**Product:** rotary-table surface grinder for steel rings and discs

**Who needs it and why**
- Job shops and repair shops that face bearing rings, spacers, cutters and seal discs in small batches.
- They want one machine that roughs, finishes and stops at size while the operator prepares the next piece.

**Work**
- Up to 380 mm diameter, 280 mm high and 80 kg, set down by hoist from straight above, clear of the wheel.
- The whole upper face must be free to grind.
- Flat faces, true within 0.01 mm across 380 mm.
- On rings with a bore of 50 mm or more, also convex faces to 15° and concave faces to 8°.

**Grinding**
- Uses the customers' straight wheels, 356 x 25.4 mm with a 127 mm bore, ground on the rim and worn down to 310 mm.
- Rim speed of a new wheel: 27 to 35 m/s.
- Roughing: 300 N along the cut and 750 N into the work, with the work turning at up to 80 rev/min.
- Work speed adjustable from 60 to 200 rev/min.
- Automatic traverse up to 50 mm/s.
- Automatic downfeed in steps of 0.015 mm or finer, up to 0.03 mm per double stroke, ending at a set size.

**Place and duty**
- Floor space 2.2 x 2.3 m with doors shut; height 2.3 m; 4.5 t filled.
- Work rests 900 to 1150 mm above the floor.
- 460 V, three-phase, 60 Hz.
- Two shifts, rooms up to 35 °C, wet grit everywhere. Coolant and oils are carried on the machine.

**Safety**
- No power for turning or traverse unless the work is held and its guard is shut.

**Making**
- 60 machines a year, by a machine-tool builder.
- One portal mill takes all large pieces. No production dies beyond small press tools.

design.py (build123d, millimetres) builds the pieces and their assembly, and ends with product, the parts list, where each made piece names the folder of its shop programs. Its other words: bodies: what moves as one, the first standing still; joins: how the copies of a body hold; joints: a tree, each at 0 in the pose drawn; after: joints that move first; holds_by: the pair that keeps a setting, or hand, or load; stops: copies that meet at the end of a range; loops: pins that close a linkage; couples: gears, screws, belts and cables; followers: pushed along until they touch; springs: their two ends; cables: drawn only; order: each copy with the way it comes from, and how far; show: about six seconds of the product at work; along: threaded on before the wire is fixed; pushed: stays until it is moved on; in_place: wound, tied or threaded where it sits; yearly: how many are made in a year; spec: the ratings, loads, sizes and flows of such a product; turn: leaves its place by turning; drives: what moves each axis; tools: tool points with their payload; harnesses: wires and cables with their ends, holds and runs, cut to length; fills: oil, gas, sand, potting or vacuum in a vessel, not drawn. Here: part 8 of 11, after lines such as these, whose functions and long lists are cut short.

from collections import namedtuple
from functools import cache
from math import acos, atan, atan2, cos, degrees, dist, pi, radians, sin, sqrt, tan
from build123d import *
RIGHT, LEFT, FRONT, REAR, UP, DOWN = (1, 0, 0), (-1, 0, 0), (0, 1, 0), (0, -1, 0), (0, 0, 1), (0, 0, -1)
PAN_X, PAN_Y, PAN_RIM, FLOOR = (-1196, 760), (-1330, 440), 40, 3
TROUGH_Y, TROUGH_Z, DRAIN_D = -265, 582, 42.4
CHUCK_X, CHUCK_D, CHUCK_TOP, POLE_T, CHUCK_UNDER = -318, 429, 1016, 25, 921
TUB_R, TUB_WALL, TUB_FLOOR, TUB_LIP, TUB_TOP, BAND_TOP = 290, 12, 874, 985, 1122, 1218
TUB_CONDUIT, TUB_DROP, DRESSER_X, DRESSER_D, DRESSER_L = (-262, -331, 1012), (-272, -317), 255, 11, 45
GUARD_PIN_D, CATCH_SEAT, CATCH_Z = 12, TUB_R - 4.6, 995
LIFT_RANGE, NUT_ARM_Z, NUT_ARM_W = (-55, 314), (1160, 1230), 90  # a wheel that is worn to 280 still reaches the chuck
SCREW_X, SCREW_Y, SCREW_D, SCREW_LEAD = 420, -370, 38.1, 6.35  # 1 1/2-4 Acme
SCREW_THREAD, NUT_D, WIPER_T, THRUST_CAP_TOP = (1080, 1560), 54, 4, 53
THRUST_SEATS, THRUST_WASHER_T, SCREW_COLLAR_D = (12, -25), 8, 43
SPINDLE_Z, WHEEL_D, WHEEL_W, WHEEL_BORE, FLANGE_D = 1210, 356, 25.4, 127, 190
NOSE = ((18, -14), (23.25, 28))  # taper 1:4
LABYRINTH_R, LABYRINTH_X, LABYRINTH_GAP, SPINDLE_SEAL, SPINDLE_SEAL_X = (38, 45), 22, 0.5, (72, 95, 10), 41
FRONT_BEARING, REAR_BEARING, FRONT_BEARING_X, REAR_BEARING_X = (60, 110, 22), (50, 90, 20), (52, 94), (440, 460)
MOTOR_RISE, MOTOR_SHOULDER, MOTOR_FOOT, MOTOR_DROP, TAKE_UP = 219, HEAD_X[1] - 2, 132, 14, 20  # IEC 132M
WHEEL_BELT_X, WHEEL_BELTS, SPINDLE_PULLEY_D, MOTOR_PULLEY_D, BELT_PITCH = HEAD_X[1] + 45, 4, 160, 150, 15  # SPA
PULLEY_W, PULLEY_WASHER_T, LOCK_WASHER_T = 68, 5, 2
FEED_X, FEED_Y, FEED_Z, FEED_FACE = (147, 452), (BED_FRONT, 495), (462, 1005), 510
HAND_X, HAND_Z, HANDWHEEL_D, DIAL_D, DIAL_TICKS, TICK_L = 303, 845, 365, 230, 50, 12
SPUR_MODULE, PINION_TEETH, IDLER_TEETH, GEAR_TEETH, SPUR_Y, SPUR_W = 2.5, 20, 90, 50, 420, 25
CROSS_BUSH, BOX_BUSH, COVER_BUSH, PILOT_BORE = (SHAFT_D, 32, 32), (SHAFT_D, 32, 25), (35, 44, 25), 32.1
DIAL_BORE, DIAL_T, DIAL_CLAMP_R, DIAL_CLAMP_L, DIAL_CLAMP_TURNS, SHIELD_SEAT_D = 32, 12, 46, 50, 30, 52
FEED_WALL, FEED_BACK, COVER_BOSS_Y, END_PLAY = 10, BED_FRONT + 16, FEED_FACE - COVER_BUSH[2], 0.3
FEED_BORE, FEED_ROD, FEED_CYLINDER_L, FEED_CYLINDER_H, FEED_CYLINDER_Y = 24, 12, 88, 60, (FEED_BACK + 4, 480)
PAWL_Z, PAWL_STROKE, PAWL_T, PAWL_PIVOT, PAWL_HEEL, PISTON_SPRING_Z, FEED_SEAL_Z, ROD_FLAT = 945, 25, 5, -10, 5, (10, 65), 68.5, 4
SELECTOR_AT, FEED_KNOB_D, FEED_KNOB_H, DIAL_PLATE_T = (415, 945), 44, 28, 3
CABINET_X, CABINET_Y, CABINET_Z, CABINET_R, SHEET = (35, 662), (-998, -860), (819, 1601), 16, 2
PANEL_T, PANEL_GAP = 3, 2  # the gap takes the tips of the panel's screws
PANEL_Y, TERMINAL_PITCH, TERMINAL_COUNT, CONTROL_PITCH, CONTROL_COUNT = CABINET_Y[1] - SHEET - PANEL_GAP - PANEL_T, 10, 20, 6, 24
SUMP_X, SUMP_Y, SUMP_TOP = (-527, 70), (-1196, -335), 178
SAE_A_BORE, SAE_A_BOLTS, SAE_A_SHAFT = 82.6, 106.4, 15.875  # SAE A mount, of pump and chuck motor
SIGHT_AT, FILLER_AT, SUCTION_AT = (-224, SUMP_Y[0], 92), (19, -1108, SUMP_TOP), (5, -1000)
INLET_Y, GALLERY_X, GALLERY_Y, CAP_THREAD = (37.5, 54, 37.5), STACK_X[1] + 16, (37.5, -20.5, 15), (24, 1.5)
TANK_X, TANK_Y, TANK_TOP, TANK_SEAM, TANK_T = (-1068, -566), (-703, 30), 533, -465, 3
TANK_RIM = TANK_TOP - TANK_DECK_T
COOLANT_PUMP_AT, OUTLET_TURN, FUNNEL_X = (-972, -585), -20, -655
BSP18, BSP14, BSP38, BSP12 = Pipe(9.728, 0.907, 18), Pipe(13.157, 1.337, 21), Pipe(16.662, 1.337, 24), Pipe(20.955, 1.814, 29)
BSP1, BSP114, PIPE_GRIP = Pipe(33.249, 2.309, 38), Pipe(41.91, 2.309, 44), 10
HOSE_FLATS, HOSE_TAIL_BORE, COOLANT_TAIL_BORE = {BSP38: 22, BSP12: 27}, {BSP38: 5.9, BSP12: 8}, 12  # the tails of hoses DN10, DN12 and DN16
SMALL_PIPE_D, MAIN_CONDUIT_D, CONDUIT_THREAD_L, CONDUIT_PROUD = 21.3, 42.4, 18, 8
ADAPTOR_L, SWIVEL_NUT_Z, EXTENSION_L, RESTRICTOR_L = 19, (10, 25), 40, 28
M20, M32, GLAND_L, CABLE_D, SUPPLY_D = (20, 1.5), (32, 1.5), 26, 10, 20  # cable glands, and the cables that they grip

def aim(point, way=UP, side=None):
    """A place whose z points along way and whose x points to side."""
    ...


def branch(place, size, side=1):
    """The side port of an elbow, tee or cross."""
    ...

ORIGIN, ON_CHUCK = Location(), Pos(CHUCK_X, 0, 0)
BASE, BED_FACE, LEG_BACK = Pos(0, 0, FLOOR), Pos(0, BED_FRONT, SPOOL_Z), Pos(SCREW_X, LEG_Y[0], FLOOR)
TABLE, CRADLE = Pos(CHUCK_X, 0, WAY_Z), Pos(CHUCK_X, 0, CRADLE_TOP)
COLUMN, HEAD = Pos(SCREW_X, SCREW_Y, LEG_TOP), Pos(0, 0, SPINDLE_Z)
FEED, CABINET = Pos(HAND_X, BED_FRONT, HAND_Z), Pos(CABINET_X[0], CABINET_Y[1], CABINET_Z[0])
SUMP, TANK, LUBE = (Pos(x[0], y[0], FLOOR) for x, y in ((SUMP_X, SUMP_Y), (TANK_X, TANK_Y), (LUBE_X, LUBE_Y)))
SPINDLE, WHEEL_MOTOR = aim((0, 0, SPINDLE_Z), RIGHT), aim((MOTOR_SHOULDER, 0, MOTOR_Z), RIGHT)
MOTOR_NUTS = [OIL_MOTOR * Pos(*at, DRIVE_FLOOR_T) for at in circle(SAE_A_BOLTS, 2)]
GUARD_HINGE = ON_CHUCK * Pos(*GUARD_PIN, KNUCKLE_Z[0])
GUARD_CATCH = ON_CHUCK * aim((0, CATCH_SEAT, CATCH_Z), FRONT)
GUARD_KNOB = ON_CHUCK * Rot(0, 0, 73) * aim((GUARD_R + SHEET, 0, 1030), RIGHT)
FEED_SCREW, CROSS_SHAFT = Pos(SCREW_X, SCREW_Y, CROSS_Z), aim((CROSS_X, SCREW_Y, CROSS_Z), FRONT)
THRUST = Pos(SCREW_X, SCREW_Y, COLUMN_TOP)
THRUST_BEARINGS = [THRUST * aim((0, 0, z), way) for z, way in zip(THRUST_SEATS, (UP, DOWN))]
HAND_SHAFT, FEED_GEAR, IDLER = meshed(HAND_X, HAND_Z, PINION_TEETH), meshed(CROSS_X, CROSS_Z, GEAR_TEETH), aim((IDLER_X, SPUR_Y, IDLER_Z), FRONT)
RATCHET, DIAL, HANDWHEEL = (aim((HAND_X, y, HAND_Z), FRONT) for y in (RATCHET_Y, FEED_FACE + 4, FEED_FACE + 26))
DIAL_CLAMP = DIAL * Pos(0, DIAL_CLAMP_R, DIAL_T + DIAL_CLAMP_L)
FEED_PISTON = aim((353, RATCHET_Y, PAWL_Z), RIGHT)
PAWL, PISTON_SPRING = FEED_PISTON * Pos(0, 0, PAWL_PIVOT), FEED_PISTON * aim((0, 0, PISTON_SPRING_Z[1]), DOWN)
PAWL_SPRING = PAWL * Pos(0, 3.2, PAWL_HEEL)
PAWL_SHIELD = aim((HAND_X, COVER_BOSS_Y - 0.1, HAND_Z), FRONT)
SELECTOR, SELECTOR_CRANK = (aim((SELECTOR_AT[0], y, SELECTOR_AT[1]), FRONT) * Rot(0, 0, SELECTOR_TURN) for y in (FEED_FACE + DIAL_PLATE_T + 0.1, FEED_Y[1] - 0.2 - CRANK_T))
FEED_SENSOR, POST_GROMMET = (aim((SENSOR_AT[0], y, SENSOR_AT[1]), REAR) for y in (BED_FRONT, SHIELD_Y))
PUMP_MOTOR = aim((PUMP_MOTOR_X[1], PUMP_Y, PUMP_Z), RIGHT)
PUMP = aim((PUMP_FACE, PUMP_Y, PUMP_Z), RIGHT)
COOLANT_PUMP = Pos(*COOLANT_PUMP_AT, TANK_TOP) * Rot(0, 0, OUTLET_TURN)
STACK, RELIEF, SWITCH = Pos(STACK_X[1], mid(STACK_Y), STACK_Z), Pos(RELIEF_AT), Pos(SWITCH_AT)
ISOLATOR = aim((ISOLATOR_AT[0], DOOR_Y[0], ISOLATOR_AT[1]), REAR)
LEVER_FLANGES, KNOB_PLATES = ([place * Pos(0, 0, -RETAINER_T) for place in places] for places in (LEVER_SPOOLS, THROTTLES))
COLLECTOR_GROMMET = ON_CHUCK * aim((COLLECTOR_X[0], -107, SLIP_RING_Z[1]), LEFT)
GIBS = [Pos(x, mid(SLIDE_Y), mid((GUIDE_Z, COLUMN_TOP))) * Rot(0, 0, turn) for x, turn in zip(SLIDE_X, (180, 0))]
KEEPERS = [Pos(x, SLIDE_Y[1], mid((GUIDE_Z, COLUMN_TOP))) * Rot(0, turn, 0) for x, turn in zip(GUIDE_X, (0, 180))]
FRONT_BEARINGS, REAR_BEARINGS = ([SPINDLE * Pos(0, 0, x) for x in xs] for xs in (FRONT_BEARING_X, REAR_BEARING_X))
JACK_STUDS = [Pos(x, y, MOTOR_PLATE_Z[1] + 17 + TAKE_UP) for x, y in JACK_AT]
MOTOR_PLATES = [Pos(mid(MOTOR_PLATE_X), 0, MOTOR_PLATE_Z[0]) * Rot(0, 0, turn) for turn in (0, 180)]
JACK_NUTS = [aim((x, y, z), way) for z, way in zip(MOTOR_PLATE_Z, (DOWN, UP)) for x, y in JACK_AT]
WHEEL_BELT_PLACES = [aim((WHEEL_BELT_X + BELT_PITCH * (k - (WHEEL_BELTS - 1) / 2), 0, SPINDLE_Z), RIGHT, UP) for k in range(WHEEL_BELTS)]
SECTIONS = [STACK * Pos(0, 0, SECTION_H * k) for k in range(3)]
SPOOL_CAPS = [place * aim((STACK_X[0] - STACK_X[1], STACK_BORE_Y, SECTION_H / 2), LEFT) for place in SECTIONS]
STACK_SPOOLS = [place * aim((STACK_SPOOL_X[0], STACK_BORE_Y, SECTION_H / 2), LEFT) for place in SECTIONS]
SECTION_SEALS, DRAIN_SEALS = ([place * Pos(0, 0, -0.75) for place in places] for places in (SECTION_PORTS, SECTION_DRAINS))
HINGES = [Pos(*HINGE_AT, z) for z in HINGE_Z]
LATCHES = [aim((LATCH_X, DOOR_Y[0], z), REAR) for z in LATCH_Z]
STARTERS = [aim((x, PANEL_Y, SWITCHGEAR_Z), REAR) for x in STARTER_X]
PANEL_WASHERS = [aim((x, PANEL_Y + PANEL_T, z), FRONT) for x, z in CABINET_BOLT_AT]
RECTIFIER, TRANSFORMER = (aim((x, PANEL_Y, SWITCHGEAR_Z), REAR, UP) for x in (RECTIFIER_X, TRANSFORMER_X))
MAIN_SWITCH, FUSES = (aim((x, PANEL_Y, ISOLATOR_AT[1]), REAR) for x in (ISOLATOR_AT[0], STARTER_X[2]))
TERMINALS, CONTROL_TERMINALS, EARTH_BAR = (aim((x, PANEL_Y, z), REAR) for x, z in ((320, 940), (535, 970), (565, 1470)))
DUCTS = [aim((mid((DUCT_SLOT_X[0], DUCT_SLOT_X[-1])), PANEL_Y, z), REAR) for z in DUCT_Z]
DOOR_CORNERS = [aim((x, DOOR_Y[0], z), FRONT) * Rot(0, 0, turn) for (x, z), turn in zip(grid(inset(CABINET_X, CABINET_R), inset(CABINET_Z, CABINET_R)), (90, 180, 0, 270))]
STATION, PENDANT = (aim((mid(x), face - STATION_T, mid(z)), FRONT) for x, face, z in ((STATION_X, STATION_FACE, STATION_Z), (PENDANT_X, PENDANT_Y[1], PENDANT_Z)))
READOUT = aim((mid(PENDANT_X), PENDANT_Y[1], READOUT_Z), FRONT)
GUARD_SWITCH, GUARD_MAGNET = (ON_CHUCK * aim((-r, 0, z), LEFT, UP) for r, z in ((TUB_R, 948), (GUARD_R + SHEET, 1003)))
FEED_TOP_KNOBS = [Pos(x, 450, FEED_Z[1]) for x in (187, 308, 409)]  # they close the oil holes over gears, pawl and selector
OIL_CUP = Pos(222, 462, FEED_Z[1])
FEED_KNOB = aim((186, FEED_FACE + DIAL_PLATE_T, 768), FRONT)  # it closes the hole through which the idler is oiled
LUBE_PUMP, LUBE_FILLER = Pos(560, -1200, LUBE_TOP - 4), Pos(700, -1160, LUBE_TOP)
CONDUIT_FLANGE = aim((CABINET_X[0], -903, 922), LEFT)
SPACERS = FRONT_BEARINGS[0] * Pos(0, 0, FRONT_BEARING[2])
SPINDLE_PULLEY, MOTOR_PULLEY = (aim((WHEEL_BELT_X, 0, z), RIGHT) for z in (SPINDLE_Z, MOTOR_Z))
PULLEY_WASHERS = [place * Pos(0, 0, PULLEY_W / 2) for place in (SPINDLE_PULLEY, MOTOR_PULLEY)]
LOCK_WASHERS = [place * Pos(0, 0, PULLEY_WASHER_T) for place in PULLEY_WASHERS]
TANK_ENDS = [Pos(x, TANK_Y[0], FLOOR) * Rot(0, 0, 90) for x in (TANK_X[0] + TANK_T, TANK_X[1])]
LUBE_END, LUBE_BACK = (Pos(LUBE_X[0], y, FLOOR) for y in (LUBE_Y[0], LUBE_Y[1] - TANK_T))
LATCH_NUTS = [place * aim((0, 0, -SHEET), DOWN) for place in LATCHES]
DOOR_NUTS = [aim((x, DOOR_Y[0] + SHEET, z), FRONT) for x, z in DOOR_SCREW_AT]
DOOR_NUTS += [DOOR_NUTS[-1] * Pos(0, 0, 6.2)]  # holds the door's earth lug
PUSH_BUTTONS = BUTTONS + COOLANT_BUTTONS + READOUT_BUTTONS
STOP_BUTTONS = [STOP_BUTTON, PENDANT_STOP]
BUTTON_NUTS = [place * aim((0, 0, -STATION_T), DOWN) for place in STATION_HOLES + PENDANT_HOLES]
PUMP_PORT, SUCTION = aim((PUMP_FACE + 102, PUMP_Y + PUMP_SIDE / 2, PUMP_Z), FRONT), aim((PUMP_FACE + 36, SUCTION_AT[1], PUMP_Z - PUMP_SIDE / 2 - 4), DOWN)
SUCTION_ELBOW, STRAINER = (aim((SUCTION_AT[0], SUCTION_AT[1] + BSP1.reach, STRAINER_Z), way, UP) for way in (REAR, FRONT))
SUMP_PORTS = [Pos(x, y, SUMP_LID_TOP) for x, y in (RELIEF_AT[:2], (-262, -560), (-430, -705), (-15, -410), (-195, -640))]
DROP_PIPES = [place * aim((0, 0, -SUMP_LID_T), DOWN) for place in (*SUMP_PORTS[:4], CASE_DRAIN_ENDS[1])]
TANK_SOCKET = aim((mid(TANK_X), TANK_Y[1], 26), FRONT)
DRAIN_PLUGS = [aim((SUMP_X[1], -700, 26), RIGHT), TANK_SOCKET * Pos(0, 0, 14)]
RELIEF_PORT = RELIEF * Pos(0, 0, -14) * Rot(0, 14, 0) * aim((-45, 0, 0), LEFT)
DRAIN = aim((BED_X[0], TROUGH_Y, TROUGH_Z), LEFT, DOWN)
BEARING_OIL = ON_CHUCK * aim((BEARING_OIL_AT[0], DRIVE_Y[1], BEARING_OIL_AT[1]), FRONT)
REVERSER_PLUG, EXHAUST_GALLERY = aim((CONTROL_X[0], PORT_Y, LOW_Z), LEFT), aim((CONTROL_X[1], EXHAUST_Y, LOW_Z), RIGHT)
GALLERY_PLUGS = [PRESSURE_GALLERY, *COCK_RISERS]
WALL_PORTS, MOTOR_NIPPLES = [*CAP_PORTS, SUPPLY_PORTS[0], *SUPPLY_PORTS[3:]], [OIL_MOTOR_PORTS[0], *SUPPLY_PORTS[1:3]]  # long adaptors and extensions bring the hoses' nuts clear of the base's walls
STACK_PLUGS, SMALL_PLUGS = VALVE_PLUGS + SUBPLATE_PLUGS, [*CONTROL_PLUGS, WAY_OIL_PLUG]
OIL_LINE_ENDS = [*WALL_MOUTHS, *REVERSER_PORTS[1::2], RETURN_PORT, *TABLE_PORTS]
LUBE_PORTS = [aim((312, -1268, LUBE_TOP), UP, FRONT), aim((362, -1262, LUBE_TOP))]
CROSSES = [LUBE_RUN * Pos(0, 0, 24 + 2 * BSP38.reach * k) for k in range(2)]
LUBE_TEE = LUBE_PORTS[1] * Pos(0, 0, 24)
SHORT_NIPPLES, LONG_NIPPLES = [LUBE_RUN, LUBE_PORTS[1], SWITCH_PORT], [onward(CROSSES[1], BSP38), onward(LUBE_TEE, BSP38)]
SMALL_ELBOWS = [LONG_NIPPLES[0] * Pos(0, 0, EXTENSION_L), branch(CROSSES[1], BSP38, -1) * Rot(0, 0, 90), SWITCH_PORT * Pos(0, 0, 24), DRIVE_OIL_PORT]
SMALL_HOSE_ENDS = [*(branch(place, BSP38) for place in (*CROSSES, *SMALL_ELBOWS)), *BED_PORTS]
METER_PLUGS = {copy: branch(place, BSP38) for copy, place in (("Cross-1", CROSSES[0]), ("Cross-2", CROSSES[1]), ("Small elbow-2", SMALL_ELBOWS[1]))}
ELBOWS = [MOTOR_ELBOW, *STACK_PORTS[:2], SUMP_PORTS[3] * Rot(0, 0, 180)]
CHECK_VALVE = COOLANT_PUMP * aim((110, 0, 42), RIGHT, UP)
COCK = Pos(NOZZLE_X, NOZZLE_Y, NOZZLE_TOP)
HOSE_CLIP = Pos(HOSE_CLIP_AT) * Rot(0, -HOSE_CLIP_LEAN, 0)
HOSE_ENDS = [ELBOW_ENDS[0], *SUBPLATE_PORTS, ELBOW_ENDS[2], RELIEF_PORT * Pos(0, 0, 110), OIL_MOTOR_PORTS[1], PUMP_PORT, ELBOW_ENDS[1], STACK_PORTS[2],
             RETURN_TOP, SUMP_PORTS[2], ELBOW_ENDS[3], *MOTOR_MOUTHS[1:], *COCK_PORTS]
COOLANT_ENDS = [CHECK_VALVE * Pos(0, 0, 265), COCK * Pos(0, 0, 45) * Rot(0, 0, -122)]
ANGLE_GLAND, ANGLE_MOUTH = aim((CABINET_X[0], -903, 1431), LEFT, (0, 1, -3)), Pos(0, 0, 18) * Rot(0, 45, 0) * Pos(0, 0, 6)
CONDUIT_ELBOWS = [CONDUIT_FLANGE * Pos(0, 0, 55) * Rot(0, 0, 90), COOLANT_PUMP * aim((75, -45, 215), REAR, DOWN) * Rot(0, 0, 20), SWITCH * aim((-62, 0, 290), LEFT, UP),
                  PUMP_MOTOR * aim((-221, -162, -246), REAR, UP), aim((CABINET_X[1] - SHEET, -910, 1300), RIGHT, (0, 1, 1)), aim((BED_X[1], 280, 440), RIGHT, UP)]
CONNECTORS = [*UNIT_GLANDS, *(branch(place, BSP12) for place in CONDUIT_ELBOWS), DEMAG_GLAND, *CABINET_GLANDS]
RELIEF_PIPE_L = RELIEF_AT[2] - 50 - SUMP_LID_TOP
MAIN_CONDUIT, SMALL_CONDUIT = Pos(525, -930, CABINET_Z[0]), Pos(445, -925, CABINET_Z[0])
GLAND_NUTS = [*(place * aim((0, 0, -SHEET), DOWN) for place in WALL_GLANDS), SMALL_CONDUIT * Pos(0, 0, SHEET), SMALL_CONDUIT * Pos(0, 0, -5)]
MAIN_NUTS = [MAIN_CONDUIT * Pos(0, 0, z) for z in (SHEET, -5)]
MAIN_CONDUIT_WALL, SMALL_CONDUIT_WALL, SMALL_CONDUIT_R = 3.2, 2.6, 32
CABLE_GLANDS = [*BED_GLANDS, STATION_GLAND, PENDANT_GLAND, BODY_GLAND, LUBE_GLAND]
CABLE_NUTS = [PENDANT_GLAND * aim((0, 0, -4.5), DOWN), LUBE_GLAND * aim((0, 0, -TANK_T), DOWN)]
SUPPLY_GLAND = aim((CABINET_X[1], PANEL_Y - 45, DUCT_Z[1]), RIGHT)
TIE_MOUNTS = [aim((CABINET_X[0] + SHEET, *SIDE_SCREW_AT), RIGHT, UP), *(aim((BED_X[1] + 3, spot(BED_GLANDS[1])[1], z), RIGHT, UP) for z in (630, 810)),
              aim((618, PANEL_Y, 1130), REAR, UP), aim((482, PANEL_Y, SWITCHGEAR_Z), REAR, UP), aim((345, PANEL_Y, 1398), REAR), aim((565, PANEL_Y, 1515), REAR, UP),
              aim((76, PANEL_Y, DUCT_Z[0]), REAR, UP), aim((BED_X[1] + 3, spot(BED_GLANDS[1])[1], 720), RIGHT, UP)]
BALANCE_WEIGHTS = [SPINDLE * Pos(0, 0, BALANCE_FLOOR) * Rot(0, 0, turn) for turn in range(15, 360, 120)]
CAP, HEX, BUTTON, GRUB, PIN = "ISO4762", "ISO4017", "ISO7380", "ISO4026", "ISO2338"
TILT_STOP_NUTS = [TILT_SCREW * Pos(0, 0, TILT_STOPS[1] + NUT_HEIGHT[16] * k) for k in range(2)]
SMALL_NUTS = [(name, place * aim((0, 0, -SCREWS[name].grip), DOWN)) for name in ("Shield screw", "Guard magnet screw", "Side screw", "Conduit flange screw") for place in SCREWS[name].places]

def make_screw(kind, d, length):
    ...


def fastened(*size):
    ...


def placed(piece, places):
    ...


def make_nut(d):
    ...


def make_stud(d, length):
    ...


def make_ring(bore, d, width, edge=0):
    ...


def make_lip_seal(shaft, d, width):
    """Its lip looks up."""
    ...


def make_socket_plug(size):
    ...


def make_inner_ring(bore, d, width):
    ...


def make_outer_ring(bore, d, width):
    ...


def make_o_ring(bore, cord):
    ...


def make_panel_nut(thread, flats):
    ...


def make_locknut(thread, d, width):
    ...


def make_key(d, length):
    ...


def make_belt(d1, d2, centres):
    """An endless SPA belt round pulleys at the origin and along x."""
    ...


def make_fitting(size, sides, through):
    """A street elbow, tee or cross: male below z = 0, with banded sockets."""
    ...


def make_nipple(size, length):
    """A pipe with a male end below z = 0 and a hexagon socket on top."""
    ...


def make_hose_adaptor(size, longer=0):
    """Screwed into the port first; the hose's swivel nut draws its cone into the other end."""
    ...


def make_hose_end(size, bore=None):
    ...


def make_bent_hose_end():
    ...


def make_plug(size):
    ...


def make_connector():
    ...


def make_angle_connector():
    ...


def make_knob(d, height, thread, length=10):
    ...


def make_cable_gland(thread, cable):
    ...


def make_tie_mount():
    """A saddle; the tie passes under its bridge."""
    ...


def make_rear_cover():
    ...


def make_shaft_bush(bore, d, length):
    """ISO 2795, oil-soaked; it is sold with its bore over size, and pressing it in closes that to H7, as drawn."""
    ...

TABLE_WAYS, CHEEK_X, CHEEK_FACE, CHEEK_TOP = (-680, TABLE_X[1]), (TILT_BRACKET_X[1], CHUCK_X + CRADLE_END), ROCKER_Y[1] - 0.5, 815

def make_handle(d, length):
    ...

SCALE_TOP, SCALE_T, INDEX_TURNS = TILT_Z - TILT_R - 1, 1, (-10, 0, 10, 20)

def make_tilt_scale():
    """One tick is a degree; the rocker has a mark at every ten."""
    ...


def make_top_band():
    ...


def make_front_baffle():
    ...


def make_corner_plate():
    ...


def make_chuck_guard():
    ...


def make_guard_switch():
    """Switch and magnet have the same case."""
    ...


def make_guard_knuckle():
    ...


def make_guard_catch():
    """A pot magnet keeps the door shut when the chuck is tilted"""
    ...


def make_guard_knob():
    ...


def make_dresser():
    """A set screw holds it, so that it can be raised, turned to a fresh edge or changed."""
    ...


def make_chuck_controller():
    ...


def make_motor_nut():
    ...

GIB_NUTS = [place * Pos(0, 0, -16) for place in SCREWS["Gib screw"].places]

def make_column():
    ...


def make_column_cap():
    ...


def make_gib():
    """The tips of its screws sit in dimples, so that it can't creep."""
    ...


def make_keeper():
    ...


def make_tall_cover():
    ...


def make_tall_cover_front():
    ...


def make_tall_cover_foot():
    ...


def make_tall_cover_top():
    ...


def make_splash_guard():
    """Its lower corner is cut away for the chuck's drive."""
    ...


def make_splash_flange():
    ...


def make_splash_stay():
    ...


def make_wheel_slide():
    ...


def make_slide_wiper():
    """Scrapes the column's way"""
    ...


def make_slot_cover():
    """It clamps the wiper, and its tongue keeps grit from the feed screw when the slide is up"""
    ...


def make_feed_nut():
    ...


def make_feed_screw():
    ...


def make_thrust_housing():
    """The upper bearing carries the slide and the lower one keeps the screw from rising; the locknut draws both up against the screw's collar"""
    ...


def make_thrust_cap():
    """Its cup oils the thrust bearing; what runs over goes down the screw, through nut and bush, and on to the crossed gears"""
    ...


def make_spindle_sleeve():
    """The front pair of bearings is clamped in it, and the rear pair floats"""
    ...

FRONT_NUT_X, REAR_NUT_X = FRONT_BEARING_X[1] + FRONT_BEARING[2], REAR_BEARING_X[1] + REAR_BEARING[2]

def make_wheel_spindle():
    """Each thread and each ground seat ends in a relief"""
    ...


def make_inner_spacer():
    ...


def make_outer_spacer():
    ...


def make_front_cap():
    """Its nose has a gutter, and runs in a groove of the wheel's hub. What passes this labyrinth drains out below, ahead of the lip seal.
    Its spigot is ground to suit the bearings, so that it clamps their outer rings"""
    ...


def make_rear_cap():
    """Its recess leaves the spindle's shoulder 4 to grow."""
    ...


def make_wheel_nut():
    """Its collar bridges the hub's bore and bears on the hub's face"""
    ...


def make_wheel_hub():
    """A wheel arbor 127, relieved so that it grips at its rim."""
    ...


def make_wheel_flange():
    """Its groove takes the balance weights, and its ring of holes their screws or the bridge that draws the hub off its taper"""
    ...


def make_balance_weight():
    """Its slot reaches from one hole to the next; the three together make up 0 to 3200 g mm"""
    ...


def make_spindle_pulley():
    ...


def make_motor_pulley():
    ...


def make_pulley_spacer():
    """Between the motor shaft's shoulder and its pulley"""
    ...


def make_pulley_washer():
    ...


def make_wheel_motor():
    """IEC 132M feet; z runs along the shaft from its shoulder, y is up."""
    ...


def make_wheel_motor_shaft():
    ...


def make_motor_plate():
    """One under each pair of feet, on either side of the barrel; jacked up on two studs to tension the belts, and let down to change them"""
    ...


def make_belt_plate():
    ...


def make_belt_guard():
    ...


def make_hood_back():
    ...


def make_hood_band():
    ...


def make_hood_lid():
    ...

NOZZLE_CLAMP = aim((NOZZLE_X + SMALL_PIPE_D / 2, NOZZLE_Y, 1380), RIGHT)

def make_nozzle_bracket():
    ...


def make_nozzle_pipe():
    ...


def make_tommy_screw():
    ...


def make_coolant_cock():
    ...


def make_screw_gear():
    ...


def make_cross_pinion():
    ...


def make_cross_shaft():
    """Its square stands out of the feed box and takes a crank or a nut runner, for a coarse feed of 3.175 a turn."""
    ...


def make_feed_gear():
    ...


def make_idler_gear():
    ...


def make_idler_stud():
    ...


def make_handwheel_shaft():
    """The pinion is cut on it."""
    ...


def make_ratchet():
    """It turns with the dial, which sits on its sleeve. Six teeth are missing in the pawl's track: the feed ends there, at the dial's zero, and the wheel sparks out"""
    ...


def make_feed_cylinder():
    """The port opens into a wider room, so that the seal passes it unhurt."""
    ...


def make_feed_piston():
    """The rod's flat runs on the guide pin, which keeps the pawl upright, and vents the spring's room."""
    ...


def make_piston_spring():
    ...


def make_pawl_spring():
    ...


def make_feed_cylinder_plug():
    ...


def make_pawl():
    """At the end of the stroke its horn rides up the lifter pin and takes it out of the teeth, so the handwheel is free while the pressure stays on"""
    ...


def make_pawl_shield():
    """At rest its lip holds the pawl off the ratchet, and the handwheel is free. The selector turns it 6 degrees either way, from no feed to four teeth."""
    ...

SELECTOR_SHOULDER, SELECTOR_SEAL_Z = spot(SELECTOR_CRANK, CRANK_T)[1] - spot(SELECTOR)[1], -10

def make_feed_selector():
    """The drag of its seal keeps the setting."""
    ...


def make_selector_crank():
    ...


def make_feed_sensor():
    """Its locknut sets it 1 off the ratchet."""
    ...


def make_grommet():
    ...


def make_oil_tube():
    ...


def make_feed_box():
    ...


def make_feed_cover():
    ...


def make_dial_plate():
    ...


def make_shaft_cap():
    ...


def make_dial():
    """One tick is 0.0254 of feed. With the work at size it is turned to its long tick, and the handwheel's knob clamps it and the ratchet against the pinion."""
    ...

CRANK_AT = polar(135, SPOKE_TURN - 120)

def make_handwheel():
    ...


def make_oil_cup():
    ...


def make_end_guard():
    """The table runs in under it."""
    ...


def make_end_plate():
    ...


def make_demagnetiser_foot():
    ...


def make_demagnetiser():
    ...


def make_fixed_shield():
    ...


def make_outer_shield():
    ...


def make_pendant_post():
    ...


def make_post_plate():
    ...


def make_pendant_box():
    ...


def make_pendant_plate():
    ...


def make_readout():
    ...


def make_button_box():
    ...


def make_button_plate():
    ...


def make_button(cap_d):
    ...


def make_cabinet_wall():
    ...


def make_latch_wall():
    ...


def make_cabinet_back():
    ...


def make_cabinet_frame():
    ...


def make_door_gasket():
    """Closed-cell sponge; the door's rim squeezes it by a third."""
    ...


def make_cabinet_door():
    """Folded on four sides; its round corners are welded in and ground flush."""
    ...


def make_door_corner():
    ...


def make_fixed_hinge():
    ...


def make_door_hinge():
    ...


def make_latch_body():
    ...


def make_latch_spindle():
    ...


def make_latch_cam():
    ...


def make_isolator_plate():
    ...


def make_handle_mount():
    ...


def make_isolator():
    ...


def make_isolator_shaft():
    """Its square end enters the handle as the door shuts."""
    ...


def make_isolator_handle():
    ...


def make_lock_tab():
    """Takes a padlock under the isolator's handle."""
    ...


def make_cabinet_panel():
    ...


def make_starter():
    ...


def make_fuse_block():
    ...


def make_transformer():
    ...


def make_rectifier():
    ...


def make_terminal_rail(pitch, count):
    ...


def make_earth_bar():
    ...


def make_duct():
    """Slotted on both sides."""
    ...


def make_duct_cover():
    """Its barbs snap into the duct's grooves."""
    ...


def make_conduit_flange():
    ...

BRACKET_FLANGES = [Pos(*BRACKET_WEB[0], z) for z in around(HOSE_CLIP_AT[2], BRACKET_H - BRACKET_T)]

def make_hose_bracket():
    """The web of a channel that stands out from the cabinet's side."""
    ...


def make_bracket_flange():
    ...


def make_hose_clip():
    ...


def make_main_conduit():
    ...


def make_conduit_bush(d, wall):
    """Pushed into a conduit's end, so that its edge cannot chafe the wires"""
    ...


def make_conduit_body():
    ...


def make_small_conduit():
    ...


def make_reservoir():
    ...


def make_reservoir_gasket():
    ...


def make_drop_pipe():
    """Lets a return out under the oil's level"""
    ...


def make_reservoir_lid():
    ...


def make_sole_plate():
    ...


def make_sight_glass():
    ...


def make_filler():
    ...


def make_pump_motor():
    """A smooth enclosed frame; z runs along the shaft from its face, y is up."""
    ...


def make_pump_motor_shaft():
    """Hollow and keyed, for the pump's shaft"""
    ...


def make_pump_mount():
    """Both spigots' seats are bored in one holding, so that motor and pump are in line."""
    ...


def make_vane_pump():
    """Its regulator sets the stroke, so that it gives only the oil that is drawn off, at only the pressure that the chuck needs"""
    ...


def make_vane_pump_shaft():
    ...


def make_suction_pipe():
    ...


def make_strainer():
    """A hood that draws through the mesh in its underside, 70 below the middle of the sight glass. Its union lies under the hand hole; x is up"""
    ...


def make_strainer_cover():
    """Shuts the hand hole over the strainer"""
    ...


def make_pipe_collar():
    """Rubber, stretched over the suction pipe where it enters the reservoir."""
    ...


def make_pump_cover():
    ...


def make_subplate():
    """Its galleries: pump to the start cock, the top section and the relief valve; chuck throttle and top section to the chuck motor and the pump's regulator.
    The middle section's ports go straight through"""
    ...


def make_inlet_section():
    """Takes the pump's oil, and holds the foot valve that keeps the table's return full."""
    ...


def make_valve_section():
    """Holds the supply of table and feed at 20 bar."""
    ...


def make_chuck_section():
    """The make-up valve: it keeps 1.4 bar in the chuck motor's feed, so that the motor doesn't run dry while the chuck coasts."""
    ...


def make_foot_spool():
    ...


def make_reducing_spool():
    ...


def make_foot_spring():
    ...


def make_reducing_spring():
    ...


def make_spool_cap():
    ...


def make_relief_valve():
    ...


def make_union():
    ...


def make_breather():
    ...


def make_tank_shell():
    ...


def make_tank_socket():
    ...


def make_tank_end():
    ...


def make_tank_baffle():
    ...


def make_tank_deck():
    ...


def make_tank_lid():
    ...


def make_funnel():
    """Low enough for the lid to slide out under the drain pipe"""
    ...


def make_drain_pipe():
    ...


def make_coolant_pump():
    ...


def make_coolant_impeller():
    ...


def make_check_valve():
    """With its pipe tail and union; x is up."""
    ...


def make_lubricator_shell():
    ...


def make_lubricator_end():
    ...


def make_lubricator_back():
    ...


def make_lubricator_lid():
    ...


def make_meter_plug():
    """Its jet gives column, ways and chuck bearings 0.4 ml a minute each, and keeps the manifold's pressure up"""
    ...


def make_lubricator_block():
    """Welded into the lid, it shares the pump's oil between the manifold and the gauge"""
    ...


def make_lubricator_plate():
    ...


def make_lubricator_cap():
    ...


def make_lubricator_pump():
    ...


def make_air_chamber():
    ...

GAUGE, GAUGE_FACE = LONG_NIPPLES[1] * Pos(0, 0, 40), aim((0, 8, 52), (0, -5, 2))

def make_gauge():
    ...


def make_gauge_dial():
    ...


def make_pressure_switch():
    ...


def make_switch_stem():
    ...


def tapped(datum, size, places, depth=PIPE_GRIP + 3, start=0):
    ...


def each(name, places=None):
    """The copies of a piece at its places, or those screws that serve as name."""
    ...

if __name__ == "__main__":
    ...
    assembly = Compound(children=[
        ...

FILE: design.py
        aim((CHUCK_X, CHEEK_FACE, SCALE_TOP), FRONT) * make_tilt_scale(),  # Tilt scale-1
        CRADLE * make_top_band(),  # Top band-1
        CRADLE * make_front_baffle(),  # Front baffle-1
        CRADLE * make_corner_plate(),  # Corner plate-1
        ON_CHUCK * Pos(DRESSER_X, 0, TUB_LIP) * make_dresser(),  # Dresser-1
        CRADLE * make_chuck_controller(),  # Chuck controller-1
        GUARD_HINGE * Pos(0, 0, -30) * make_screw(PIN, GUARD_PIN_D, 120),  # Guard pin-1
        GUARD_CATCH * make_guard_catch(),  # Guard catch-1
        *placed(make_motor_nut(), MOTOR_NUTS),  # Motor nut
        COLUMN * make_column(),  # Column-1
        COLUMN * make_column_cap(),  # Column cap-1
        HEAD * make_wheel_slide(),  # Wheel slide-1
        Pos(SCREW_X, SCREW_Y, NUT_ARM_Z[0]) * make_feed_nut(),  # Feed nut-1
        *placed(make_gib(), GIBS),  # Gib
        *placed(make_keeper(), KEEPERS),  # Keeper
        *placed(make_nut(10), GIB_NUTS),  # Gib nut
        HEAD * make_slide_wiper(),  # Slide wiper-1
        HEAD * make_slot_cover(),  # Slot cover-1
        FEED_SCREW * make_feed_screw(),  # Feed screw-1
        THRUST * make_thrust_housing(),  # Thrust housing-1
        *placed(make_ring(32, 52, THRUST_WASHER_T), THRUST_BEARINGS),  # Thrust housing washer
        *placed(make_ring(30, 52, THRUST_WASHER_T), [place * Pos(0, 0, THRUST_WASHER_T) for place in THRUST_BEARINGS]),  # Thrust shaft washer
        THRUST * Pos(0, 0, 28) * make_locknut(30, 45, 9),  # Feed screw locknut-1
        THRUST * make_thrust_cap(),  # Thrust cap-1
        FEED_SCREW * make_screw_gear(),  # Screw gear-1
        CROSS_SHAFT * make_cross_pinion(),  # Cross pinion-1
        CROSS_SHAFT * make_cross_shaft(),  # Cross shaft-1
        LEG_BACK * make_rear_cover(),  # Rear cover-1
        COLUMN * make_splash_guard(),  # Splash guard-1
        COLUMN * make_splash_flange(),  # Splash flange-1
        COLUMN * make_splash_stay(),  # Splash stay-1
        FEED * make_feed_box(),  # Feed box-1
        aim((HAND_X, SPUR_Y - END_PLAY, HAND_Z), FRONT) * make_shaft_bush(*BOX_BUSH),  # Feed box bush-1
        FEED_GEAR * make_feed_gear(),  # Feed gear-1
        IDLER * make_idler_gear(),  # Idler gear-1
        IDLER * make_idler_stud(),  # Idler stud-1
        HAND_SHAFT * make_handwheel_shaft(),  # Handwheel shaft-1
        RATCHET * make_ratchet(),  # Ratchet-1
        FEED_PISTON * make_feed_piston(),  # Feed piston-1
        FEED_PISTON * Pos(0, 0, FEED_SEAL_Z) * make_o_ring(20.3, 2),  # Feed piston seal-1
        PISTON_SPRING * make_piston_spring(),  # Piston spring-1
        FEED_PISTON * make_feed_cylinder(),  # Feed cylinder-1
        FEED_PISTON * Pos(0, 0, FEED_CYLINDER_L) * make_feed_cylinder_plug(),  # Feed cylinder plug-1
        PAWL_SPRING * make_pawl_spring(),  # Pawl spring-1
        PAWL * make_pawl(),  # Pawl-1
        PAWL_SHIELD * make_pawl_shield(),  # Pawl shield-1
        SELECTOR * make_feed_selector(),  # Feed selector-1
        SELECTOR * Pos(0, 0, SELECTOR_SEAL_Z) * make_o_ring(8.3, 2),  # Selector seal-1
        SELECTOR_CRANK * make_selector_crank(),  # Selector crank-1
        FEED * make_feed_cover(),  # Feed cover-1
        aim((HAND_X, FEED_FACE, HAND_Z), FRONT) * make_shaft_bush(*COVER_BUSH),  # Feed cover bush-1
        FEED * make_dial_plate(),  # Dial plate-1
        FEED * make_shaft_cap(),  # Shaft cap-1
        FEED_KNOB * make_knob(FEED_KNOB_D, FEED_KNOB_H, 10),  # Feed knob-1
        *placed(make_knob(26, 20, 8), FEED_TOP_KNOBS),  # Feed top knob
        OIL_CUP * make_oil_cup(),  # Oil cup-1
        THRUST * Pos(0, 0, THRUST_CAP_TOP) * make_oil_cup(),  # Oil cup-2
        OIL_CUP * make_oil_tube(),  # Oil tube-1
        FEED_SENSOR * make_feed_sensor(),  # Feed sensor-1
        *placed(make_grommet(), [POST_GROMMET, COLLECTOR_GROMMET]),  # Grommet
        DIAL * make_dial(),  # Dial-1
        HANDWHEEL * make_handwheel(),  # Handwheel-1
        HANDWHEEL * Pos(*CRANK_AT, 64) * make_handle(28, 80),  # Crank handle-1
        DIAL_CLAMP * make_knob(56, 49, 10, DIAL_CLAMP_L),  # Handwheel knob-1
        COLUMN * make_tall_cover(),  # Tall cover-1
        COLUMN * make_tall_cover_front(),  # Tall cover front-1
        COLUMN * make_tall_cover_foot(),  # Tall cover foot-1
        COLUMN * make_tall_cover_top(),  # Tall cover top-1
        SPINDLE * make_wheel_spindle(),  # Wheel spindle-1
        *placed(make_inner_ring(*FRONT_BEARING), FRONT_BEARINGS),  # Front bearing inner
        *placed(make_outer_ring(*FRONT_BEARING), FRONT_BEARINGS),  # Front bearing outer
        SPACERS * make_inner_spacer(),  # Inner spacer-1
        SPACERS * make_outer_spacer(),  # Outer spacer-1
        SPINDLE * Pos(0, 0, FRONT_NUT_X) * make_locknut(60, 80, 13),  # Front locknut-1
        SPINDLE * make_spindle_sleeve(),  # Spindle sleeve-1
        SPINDLE * make_front_cap(),  # Front cap-1
        SPINDLE * aim((0, 0, SPINDLE_SEAL_X + SPINDLE_SEAL[2]), DOWN) * make_lip_seal(*SPINDLE_SEAL),  # Spindle seal-1
        *placed(make_inner_ring(*REAR_BEARING), REAR_BEARINGS),  # Rear bearing inner
        *placed(make_outer_ring(*REAR_BEARING), REAR_BEARINGS),  # Rear bearing outer
        SPINDLE * Pos(0, 0, REAR_NUT_X) * make_locknut(50, 70, 13),  # Rear locknut-1
        SPINDLE * make_rear_cap(),  # Rear cap-1
        HEAD * make_hood_back(),  # Hood back-1
        HEAD * make_hood_band(),  # Hood band-1
        HEAD * make_nozzle_bracket(),  # Nozzle bracket-1
        SPINDLE * make_wheel_hub(),  # Wheel hub-1
        SPINDLE * Pos(0, 0, -WHEEL_W / 2) * make_ring(WHEEL_BORE, WHEEL_D, WHEEL_W),  # Grinding wheel-1
        SPINDLE * make_wheel_flange(),  # Wheel flange-1
        *placed(make_balance_weight(), BALANCE_WEIGHTS),  # Balance weight
        SPINDLE * aim((0, 0, NOSE[0][1] - 2), DOWN) * make_wheel_nut(),  # Wheel nut-1
        HEAD * make_hood_lid(),  # Hood lid-1
        HEAD * make_nozzle_pipe(),  # Nozzle pipe-1
        NOZZLE_CLAMP * make_tommy_screw(),  # Tommy screw-1
        COCK * make_coolant_cock(),  # Coolant cock-1
        *placed(make_stud(16, 105), JACK_STUDS),  # Jack stud
        *placed(make_nut(16), JACK_NUTS + TILT_STOP_NUTS),  # Jack nut
        *placed(make_motor_plate(), MOTOR_PLATES),  # Motor plate
        WHEEL_MOTOR * make_wheel_motor(),  # Wheel motor-1
        WHEEL_MOTOR * make_wheel_motor_shaft(),  # Wheel motor shaft-1
        HEAD * make_belt_plate(),  # Belt plate-1
        SPINDLE_PULLEY * make_key(42, 50),  # Spindle key-1
        SPINDLE_PULLEY * make_spindle_pulley(),  # Spindle pulley-1
        MOTOR_PULLEY * make_key(38, 50),  # Motor key-1
        MOTOR_PULLEY * make_motor_pulley(),  # Motor pulley-1
        WHEEL_MOTOR * make_pulley_spacer(),  # Pulley spacer-1
        *placed(make_pulley_washer(), PULLEY_WASHERS),  # Pulley washer
        *placed(make_ring(13, 19.5, LOCK_WASHER_T), LOCK_WASHERS),  # Lock washer
        *placed(make_belt(SPINDLE_PULLEY_D, MOTOR_PULLEY_D, MOTOR_RISE), WHEEL_BELT_PLACES),  # Wheel belt
        HEAD * make_belt_guard(),  # Belt guard-1
        CRADLE * make_chuck_guard(),  # Chuck guard-1
        GUARD_HINGE * make_guard_knuckle(),  # Guard knuckle-1
        GUARD_KNOB * make_guard_knob(),  # Guard knob-1
        GUARD_SWITCH * make_guard_switch(),  # Guard switch-1
        GUARD_MAGNET * make_guard_switch(),  # Guard magnet-1
        FEED * make_end_plate(),  # End plate-1
        FEED * make_end_guard(),  # End guard-1
        FEED * make_demagnetiser_foot(),  # Demagnetiser foot-1
        FEED * make_fixed_shield(),  # Fixed shield-1
        FEED * make_pendant_post(),  # Pendant post-1
        FEED * make_post_plate(),  # Post plate-1
        FEED * make_outer_shield(),  # Outer shield-1
        FEED * make_demagnetiser(),  # Demagnetiser-1
        PENDANT * make_pendant_box(),  # Pendant box-1
        PENDANT * make_pendant_plate(),  # Pendant plate-1
        READOUT * make_readout(),  # Readout-1
        STATION * make_button_box(),  # Button box-1
        STATION * make_button_plate(),  # Button plate-1
        *placed(make_button(24), PUSH_BUTTONS),  # Push button
        *placed(make_button(42), STOP_BUTTONS),  # Stop button
        *placed(make_panel_nut(30, 36), BUTTON_NUTS),  # Button nut
        STACK * make_subplate(),  # Subplate-1
        SECTIONS[0] * make_inlet_section(),  # Inlet section-1
        SECTIONS[1] * make_valve_section(),  # Valve section-1
        SECTIONS[2] * make_chuck_section(),  # Chuck section-1
        *placed(make_o_ring(16, 2), SECTION_SEALS),  # Section seal
        *placed(make_o_ring(8, 2), [*DRAIN_SEALS, BEARING_OIL * Pos(0, 0, -0.75)]),  # Drain seal
        *placed(make_socket_plug(BSP14), STACK_PLUGS + GALLERY_PLUGS),  # Valve plug
        STACK_SPOOLS[0] * make_foot_spool(),  # Foot spool-1
        *placed(make_foot_spring(), STACK_SPOOLS[::2]),  # Foot spring
        *placed(make_reducing_spool(), STACK_SPOOLS[1:]),  # Reducing spool
        STACK_SPOOLS[1] * make_reducing_spring(),  # Reducing spring-1
        *placed(make_spool_cap(), SPOOL_CAPS),  # Spool cap
        *placed(make_nipple(BSP12, EXTENSION_L), MOTOR_NIPPLES),  # Motor nipple
        *placed(make_fitting(BSP12, [1], 0), ELBOWS),  # Elbow
        *placed(make_hose_adaptor(BSP12), HOSE_ENDS + COOLANT_ENDS),  # Hose adaptor
        *placed(make_hose_adaptor(BSP38), SMALL_HOSE_ENDS + OIL_LINE_ENDS[len(WALL_PORTS):]),  # Small hose adaptor
        *placed(make_hose_adaptor(BSP38, EXTENSION_L), WALL_PORTS),  # Long hose adaptor
        *placed(make_hose_end(BSP12), HOSE_ENDS),  # Hose end
        COOLANT_ENDS[0] * make_hose_end(BSP12, COOLANT_TAIL_BORE),  # Coolant hose end-1
        COOLANT_ENDS[1] * make_bent_hose_end(),  # Bent hose end-1
        *placed(make_hose_end(BSP38), SMALL_HOSE_ENDS),  # Small hose end
        SUMP * make_reservoir(),  # Reservoir-1
        *placed(make_socket_plug(BSP12), [*DRAIN_PLUGS, REVERSER_PLUG]),  # Drain plug
        SUMP * make_reservoir_gasket(),  # Reservoir gasket-1
        SUMP * make_reservoir_lid(),  # Reservoir lid-1
        *placed(make_drop_pipe(), DROP_PIPES),  # Drop pipe
        aim(SIGHT_AT, REAR) * make_sight_glass(),  # Sight glass-1
        Pos(FILLER_AT) * make_filler(),  # Filler-1
        SUMP * make_sole_plate(),  # Sole plate-1
        PUMP_MOTOR * make_pump_motor(),  # Pump motor-1
        PUMP_MOTOR * make_pump_motor_shaft(),  # Pump motor shaft-1
        PUMP_MOTOR * make_pump_mount(),  # Pump mount-1
        PUMP * make_vane_pump(),  # Vane pump-1
        PUMP * make_vane_pump_shaft(),  # Vane pump shaft-1
        PUMP * Pos(0, 0, -20) * make_key(SAE_A_SHAFT, 18),  # Vane pump key-1
        SUCTION * make_suction_pipe(),  # Suction pipe-1
        Pos(*SUCTION_AT, SUMP_TOP) * make_pipe_collar(),  # Pipe collar-1
        SUCTION_ELBOW * make_fitting(BSP1, [1], 0),  # Suction elbow-1
        STRAINER * make_strainer(),  # Strainer-1
        SUMP * make_strainer_cover(),  # Strainer cover-1
        PUMP * make_pump_cover(),  # Pump cover-1
        SUMP_PORTS[0] * make_nipple(BSP12, RELIEF_PIPE_L),  # Relief pipe-1
        SUMP_PORTS[1] * make_nipple(BSP12, 265),  # Return pipe-1
        SUMP_PORTS[4] * make_breather(),  # Breather-1
        RELIEF * make_relief_valve(),  # Relief valve-1
        RELIEF_PORT * make_union(),  # Union-1
        TANK * make_tank_shell(),  # Tank shell-1
        *placed(make_tank_end(), TANK_ENDS),  # Tank end
        Pos(TANK_X[0], TANK_SEAM, FLOOR) * make_tank_baffle(),  # Tank baffle-1
        TANK_SOCKET * make_tank_socket(),  # Tank socket-1
        TANK * make_tank_deck(),  # Tank deck-1
        COOLANT_PUMP * make_coolant_pump(),  # Coolant pump-1
        COOLANT_PUMP * make_coolant_impeller(),  # Coolant impeller-1
        TANK * make_tank_lid(),  # Tank lid-1
        Pos(FUNNEL_X, TROUGH_Y, TANK_RIM + SHEET) * make_funnel(),  # Funnel-1
        CHECK_VALVE * make_check_valve(),  # Check valve-1
        DRAIN * make_drain_pipe(),  # Drain pipe-1
        LUBE * make_lubricator_shell(),  # Lubricator shell-1
        LUBE_END * make_lubricator_end(),  # Lubricator end-1
        LUBE_BACK * make_lubricator_back(),  # Lubricator back-1
        LUBE * make_lubricator_lid(),  # Lubricator lid-1
        LUBE * make_lubricator_block(),  # Lubricator block-1
        LUBE_PUMP * make_lubricator_pump(),  # Lubricator pump-1
        LUBE * make_lubricator_plate(),  # Lubricator plate-1
        LUBE_FILLER * make_lubricator_cap(),  # Lubricator cap-1
        SWITCH * make_switch_stem(),  # Switch stem-1
        SWITCH * make_pressure_switch(),  # Pressure switch-1
        *placed(make_nipple(BSP38, 24), SHORT_NIPPLES),  # Short nipple
        *placed(make_fitting(BSP38, [1, -1], 1), CROSSES),  # Cross
        LUBE_TEE * make_fitting(BSP38, [1], 1),  # Tee-1
        *placed(make_nipple(BSP38, EXTENSION_L), LONG_NIPPLES),  # Long nipple
        *placed(make_fitting(BSP38, [1], 0), [*SMALL_ELBOWS, LUBE_PORTS[0]]),  # Small elbow
        *placed(make_meter_plug(), METER_PLUGS.values()),  # Meter plug
        branch(CROSSES[0], BSP38, -1) * make_plug(BSP38),  # Pipe plug-1
        branch(LUBE_TEE, BSP38) * make_air_chamber(),  # Air chamber-1
        GAUGE * make_gauge(),  # Gauge-1
        GAUGE * make_gauge_dial(),  # Gauge dial-1
        SMALL_CONDUIT * make_small_conduit(),  # Small conduit-1
        CABINET * make_cabinet_wall(),  # Cabinet wall-1
        CABINET * make_latch_wall(),  # Latch wall-1
        CABINET * make_cabinet_back(),  # Cabinet back-1
        CABINET * make_cabinet_frame(),  # Cabinet frame-1
        CABINET * make_hose_bracket(),  # Hose bracket-1
        *placed(make_bracket_flange(), BRACKET_FLANGES),  # Bracket flange
        CABINET * make_door_gasket(),  # Door gasket-1

        *placed(make_ring(10.5, 20, PANEL_GAP), PANEL_WASHERS),  # Panel washer
        CABINET * make_cabinet_panel(),  # Cabinet panel-1
        ANGLE_GLAND * make_angle_connector(),  # Angle connector-1
        *placed(make_panel_nut(BSP12.d, 27), GLAND_NUTS),  # Connector nut
        *placed(make_starter(), STARTERS),  # Starter
        FUSES * make_fuse_block(),  # Fuse block-1
        TRANSFORMER * make_transformer(),  # Transformer-1
        RECTIFIER * make_rectifier(),  # Rectifier-1
        TERMINALS * make_terminal_rail(TERMINAL_PITCH, TERMINAL_COUNT),  # Terminal rail-1
        CONTROL_TERMINALS * make_terminal_rail(CONTROL_PITCH, CONTROL_COUNT),  # Control terminals-1
        EARTH_BAR * make_earth_bar(),  # Earth bar-1
        *placed(make_duct(), DUCTS),  # Wiring duct
        *placed(make_duct_cover(), DUCTS),  # Duct cover
        *placed(make_tie_mount(), TIE_MOUNTS),  # Tie mount
        *placed(make_cable_gland(M20[0], CABLE_D), CABLE_GLANDS),  # Cable gland
        *placed(make_panel_nut(M20[0], 24), CABLE_NUTS),  # Cable gland nut
        SUPPLY_GLAND * make_cable_gland(M32[0], SUPPLY_D),  # Supply gland-1
        SUPPLY_GLAND * aim((0, 0, -SHEET), DOWN) * make_panel_nut(M32[0], 36),  # Supply gland nut-1
        *placed(make_nut(4), [place for _, place in SMALL_NUTS]),  # Small nut
        CABINET * make_cabinet_door(),  # Cabinet door-1
        *placed(make_door_corner(), DOOR_CORNERS),  # Door corner
        ISOLATOR * make_lock_tab(),  # Lock tab-1
        *placed(make_fixed_hinge(), HINGES),  # Fixed hinge
        *placed(make_door_hinge(), HINGES),  # Door hinge
        *placed(make_latch_body(), LATCHES),  # Latch body
        *placed(make_latch_spindle(), LATCHES),  # Latch spindle
        *placed(make_panel_nut(16, 22), LATCH_NUTS),  # Latch nut
        *placed(make_latch_cam(), LATCHES),  # Latch cam
        *placed(make_nut(6), DOOR_NUTS),  # Door nut
        ISOLATOR * make_isolator_plate(),  # Isolator plate-1
        MAIN_SWITCH * make_isolator(),  # Isolator-1
        MAIN_SWITCH * make_isolator_shaft(),  # Isolator shaft-1
        ISOLATOR * make_handle_mount(),  # Handle mount-1
        ISOLATOR * make_isolator_handle(),  # Isolator handle-1
        CONDUIT_FLANGE * make_conduit_flange(),  # Conduit flange-1
        HOSE_CLIP * make_hose_clip(),  # Hose clip-1
        LEG_BACK * make_conduit_body(),  # Conduit body-1
        MAIN_CONDUIT * make_main_conduit(),  # Main conduit-1
        *placed(make_panel_nut(BSP114.d, 50), MAIN_NUTS),  # Conduit nut
        MAIN_CONDUIT * make_conduit_bush(MAIN_CONDUIT_D, MAIN_CONDUIT_WALL),  # Main conduit bush-1
        SMALL_CONDUIT * make_conduit_bush(SMALL_PIPE_D, SMALL_CONDUIT_WALL),  # Small conduit bush-1
        *placed(make_fitting(BSP12, [1], 0), CONDUIT_ELBOWS),  # Conduit elbow
        *placed(make_connector(), CONNECTORS),  # Connector
        *fastened(CAP, 5, 12),  # Cap screw M5x12
        *fastened(CAP, 5, 75),  # Cap screw M5x75
        *fastened(CAP, 6, 16),  # Cap screw M6x16
        *fastened(CAP, 6, 70),  # Cap screw M6x70
        *fastened(CAP, 8, 25),  # Cap screw M8x25
        *fastened(CAP, 8, 30),  # Cap screw M8x30
        *fastened(CAP, 8, 55),  # Cap screw M8x55
        *fastened(CAP, 8, 200),  # Cap screw M8x200
        *fastened(CAP, 10, 25),  # Cap screw M10x25
        *fastened(CAP, 10, 30),  # Cap screw M10x30
        *fastened(CAP, 10, 35),  # Cap screw M10x35
        *fastened(CAP, 10, 70),  # Cap screw M10x70
        *fastened(CAP, 12, 30),  # Cap screw M12x30
        *fastened(CAP, 12, 40),  # Cap screw M12x40
        *fastened(CAP, 12, 60),  # Cap screw M12x60
        *fastened(CAP, 16, 45),  # Cap screw M16x45
        *fastened(HEX, 6, 16),  # Hex screw M6x16
        *fastened(HEX, 8, 25),  # Hex screw M8x25
        *fastened(HEX, 10, 25),  # Hex screw M10x25
        *fastened(HEX, 12, 30),  # Hex screw M12x30
        *fastened(HEX, 12, 50),  # Hex screw M12x50
        *fastened(BUTTON, 4, 8),  # Button screw M4x8
        *fastened(BUTTON, 4, 12),  # Button screw M4x12
        *fastened(BUTTON, 5, 8),  # Button screw M5x8
        *fastened(BUTTON, 5, 10),  # Button screw M5x10
        *fastened(BUTTON, 5, 12),  # Button screw M5x12
        *fastened(BUTTON, 5, 16),  # Button screw M5x16
        *fastened(BUTTON, 6, 12),  # Button screw M6x12
        *fastened(BUTTON, 6, 16),  # Button screw M6x16
        *fastened(BUTTON, 8, 20),  # Button screw M8x20
        *fastened(GRUB, 6, 10),  # Set screw M6x10
        *fastened(GRUB, 6, 20),  # Set screw M6x20
        *fastened(GRUB, 8, 8),  # Set screw M8x8
        *fastened(GRUB, 10, 45),  # Set screw M10x45
        *fastened(PIN, 5, 10),  # Pin 5x10
        *fastened(PIN, 5, 12),  # Pin 5x12
        *fastened(PIN, 5, 32),  # Pin 5x32
        *fastened(PIN, 5, 45),  # Pin 5x45
        *fastened(PIN, 6, 36),  # Pin 6x36
        *fastened(PIN, 6, 45),  # Pin 6x45
        *fastened(PIN, 8, 40),  # Pin 8x40
        *fastened(PIN, 12, 50),  # Pin 12x50
    ])

SPOOL_THREAD = tapped(SECTIONS[0], CAP_THREAD, SPOOL_CAPS[:1], 14)[0]
CONDUIT_GLANDS = dict(zip(["Angle connector-1", *each("Connector", CONNECTORS)], [ANGLE_GLAND * ANGLE_MOUTH, *CONNECTORS]))
RETAINERS = each("Lever flange", LEVER_FLANGES) + each("Knob plate", KNOB_PLATES)
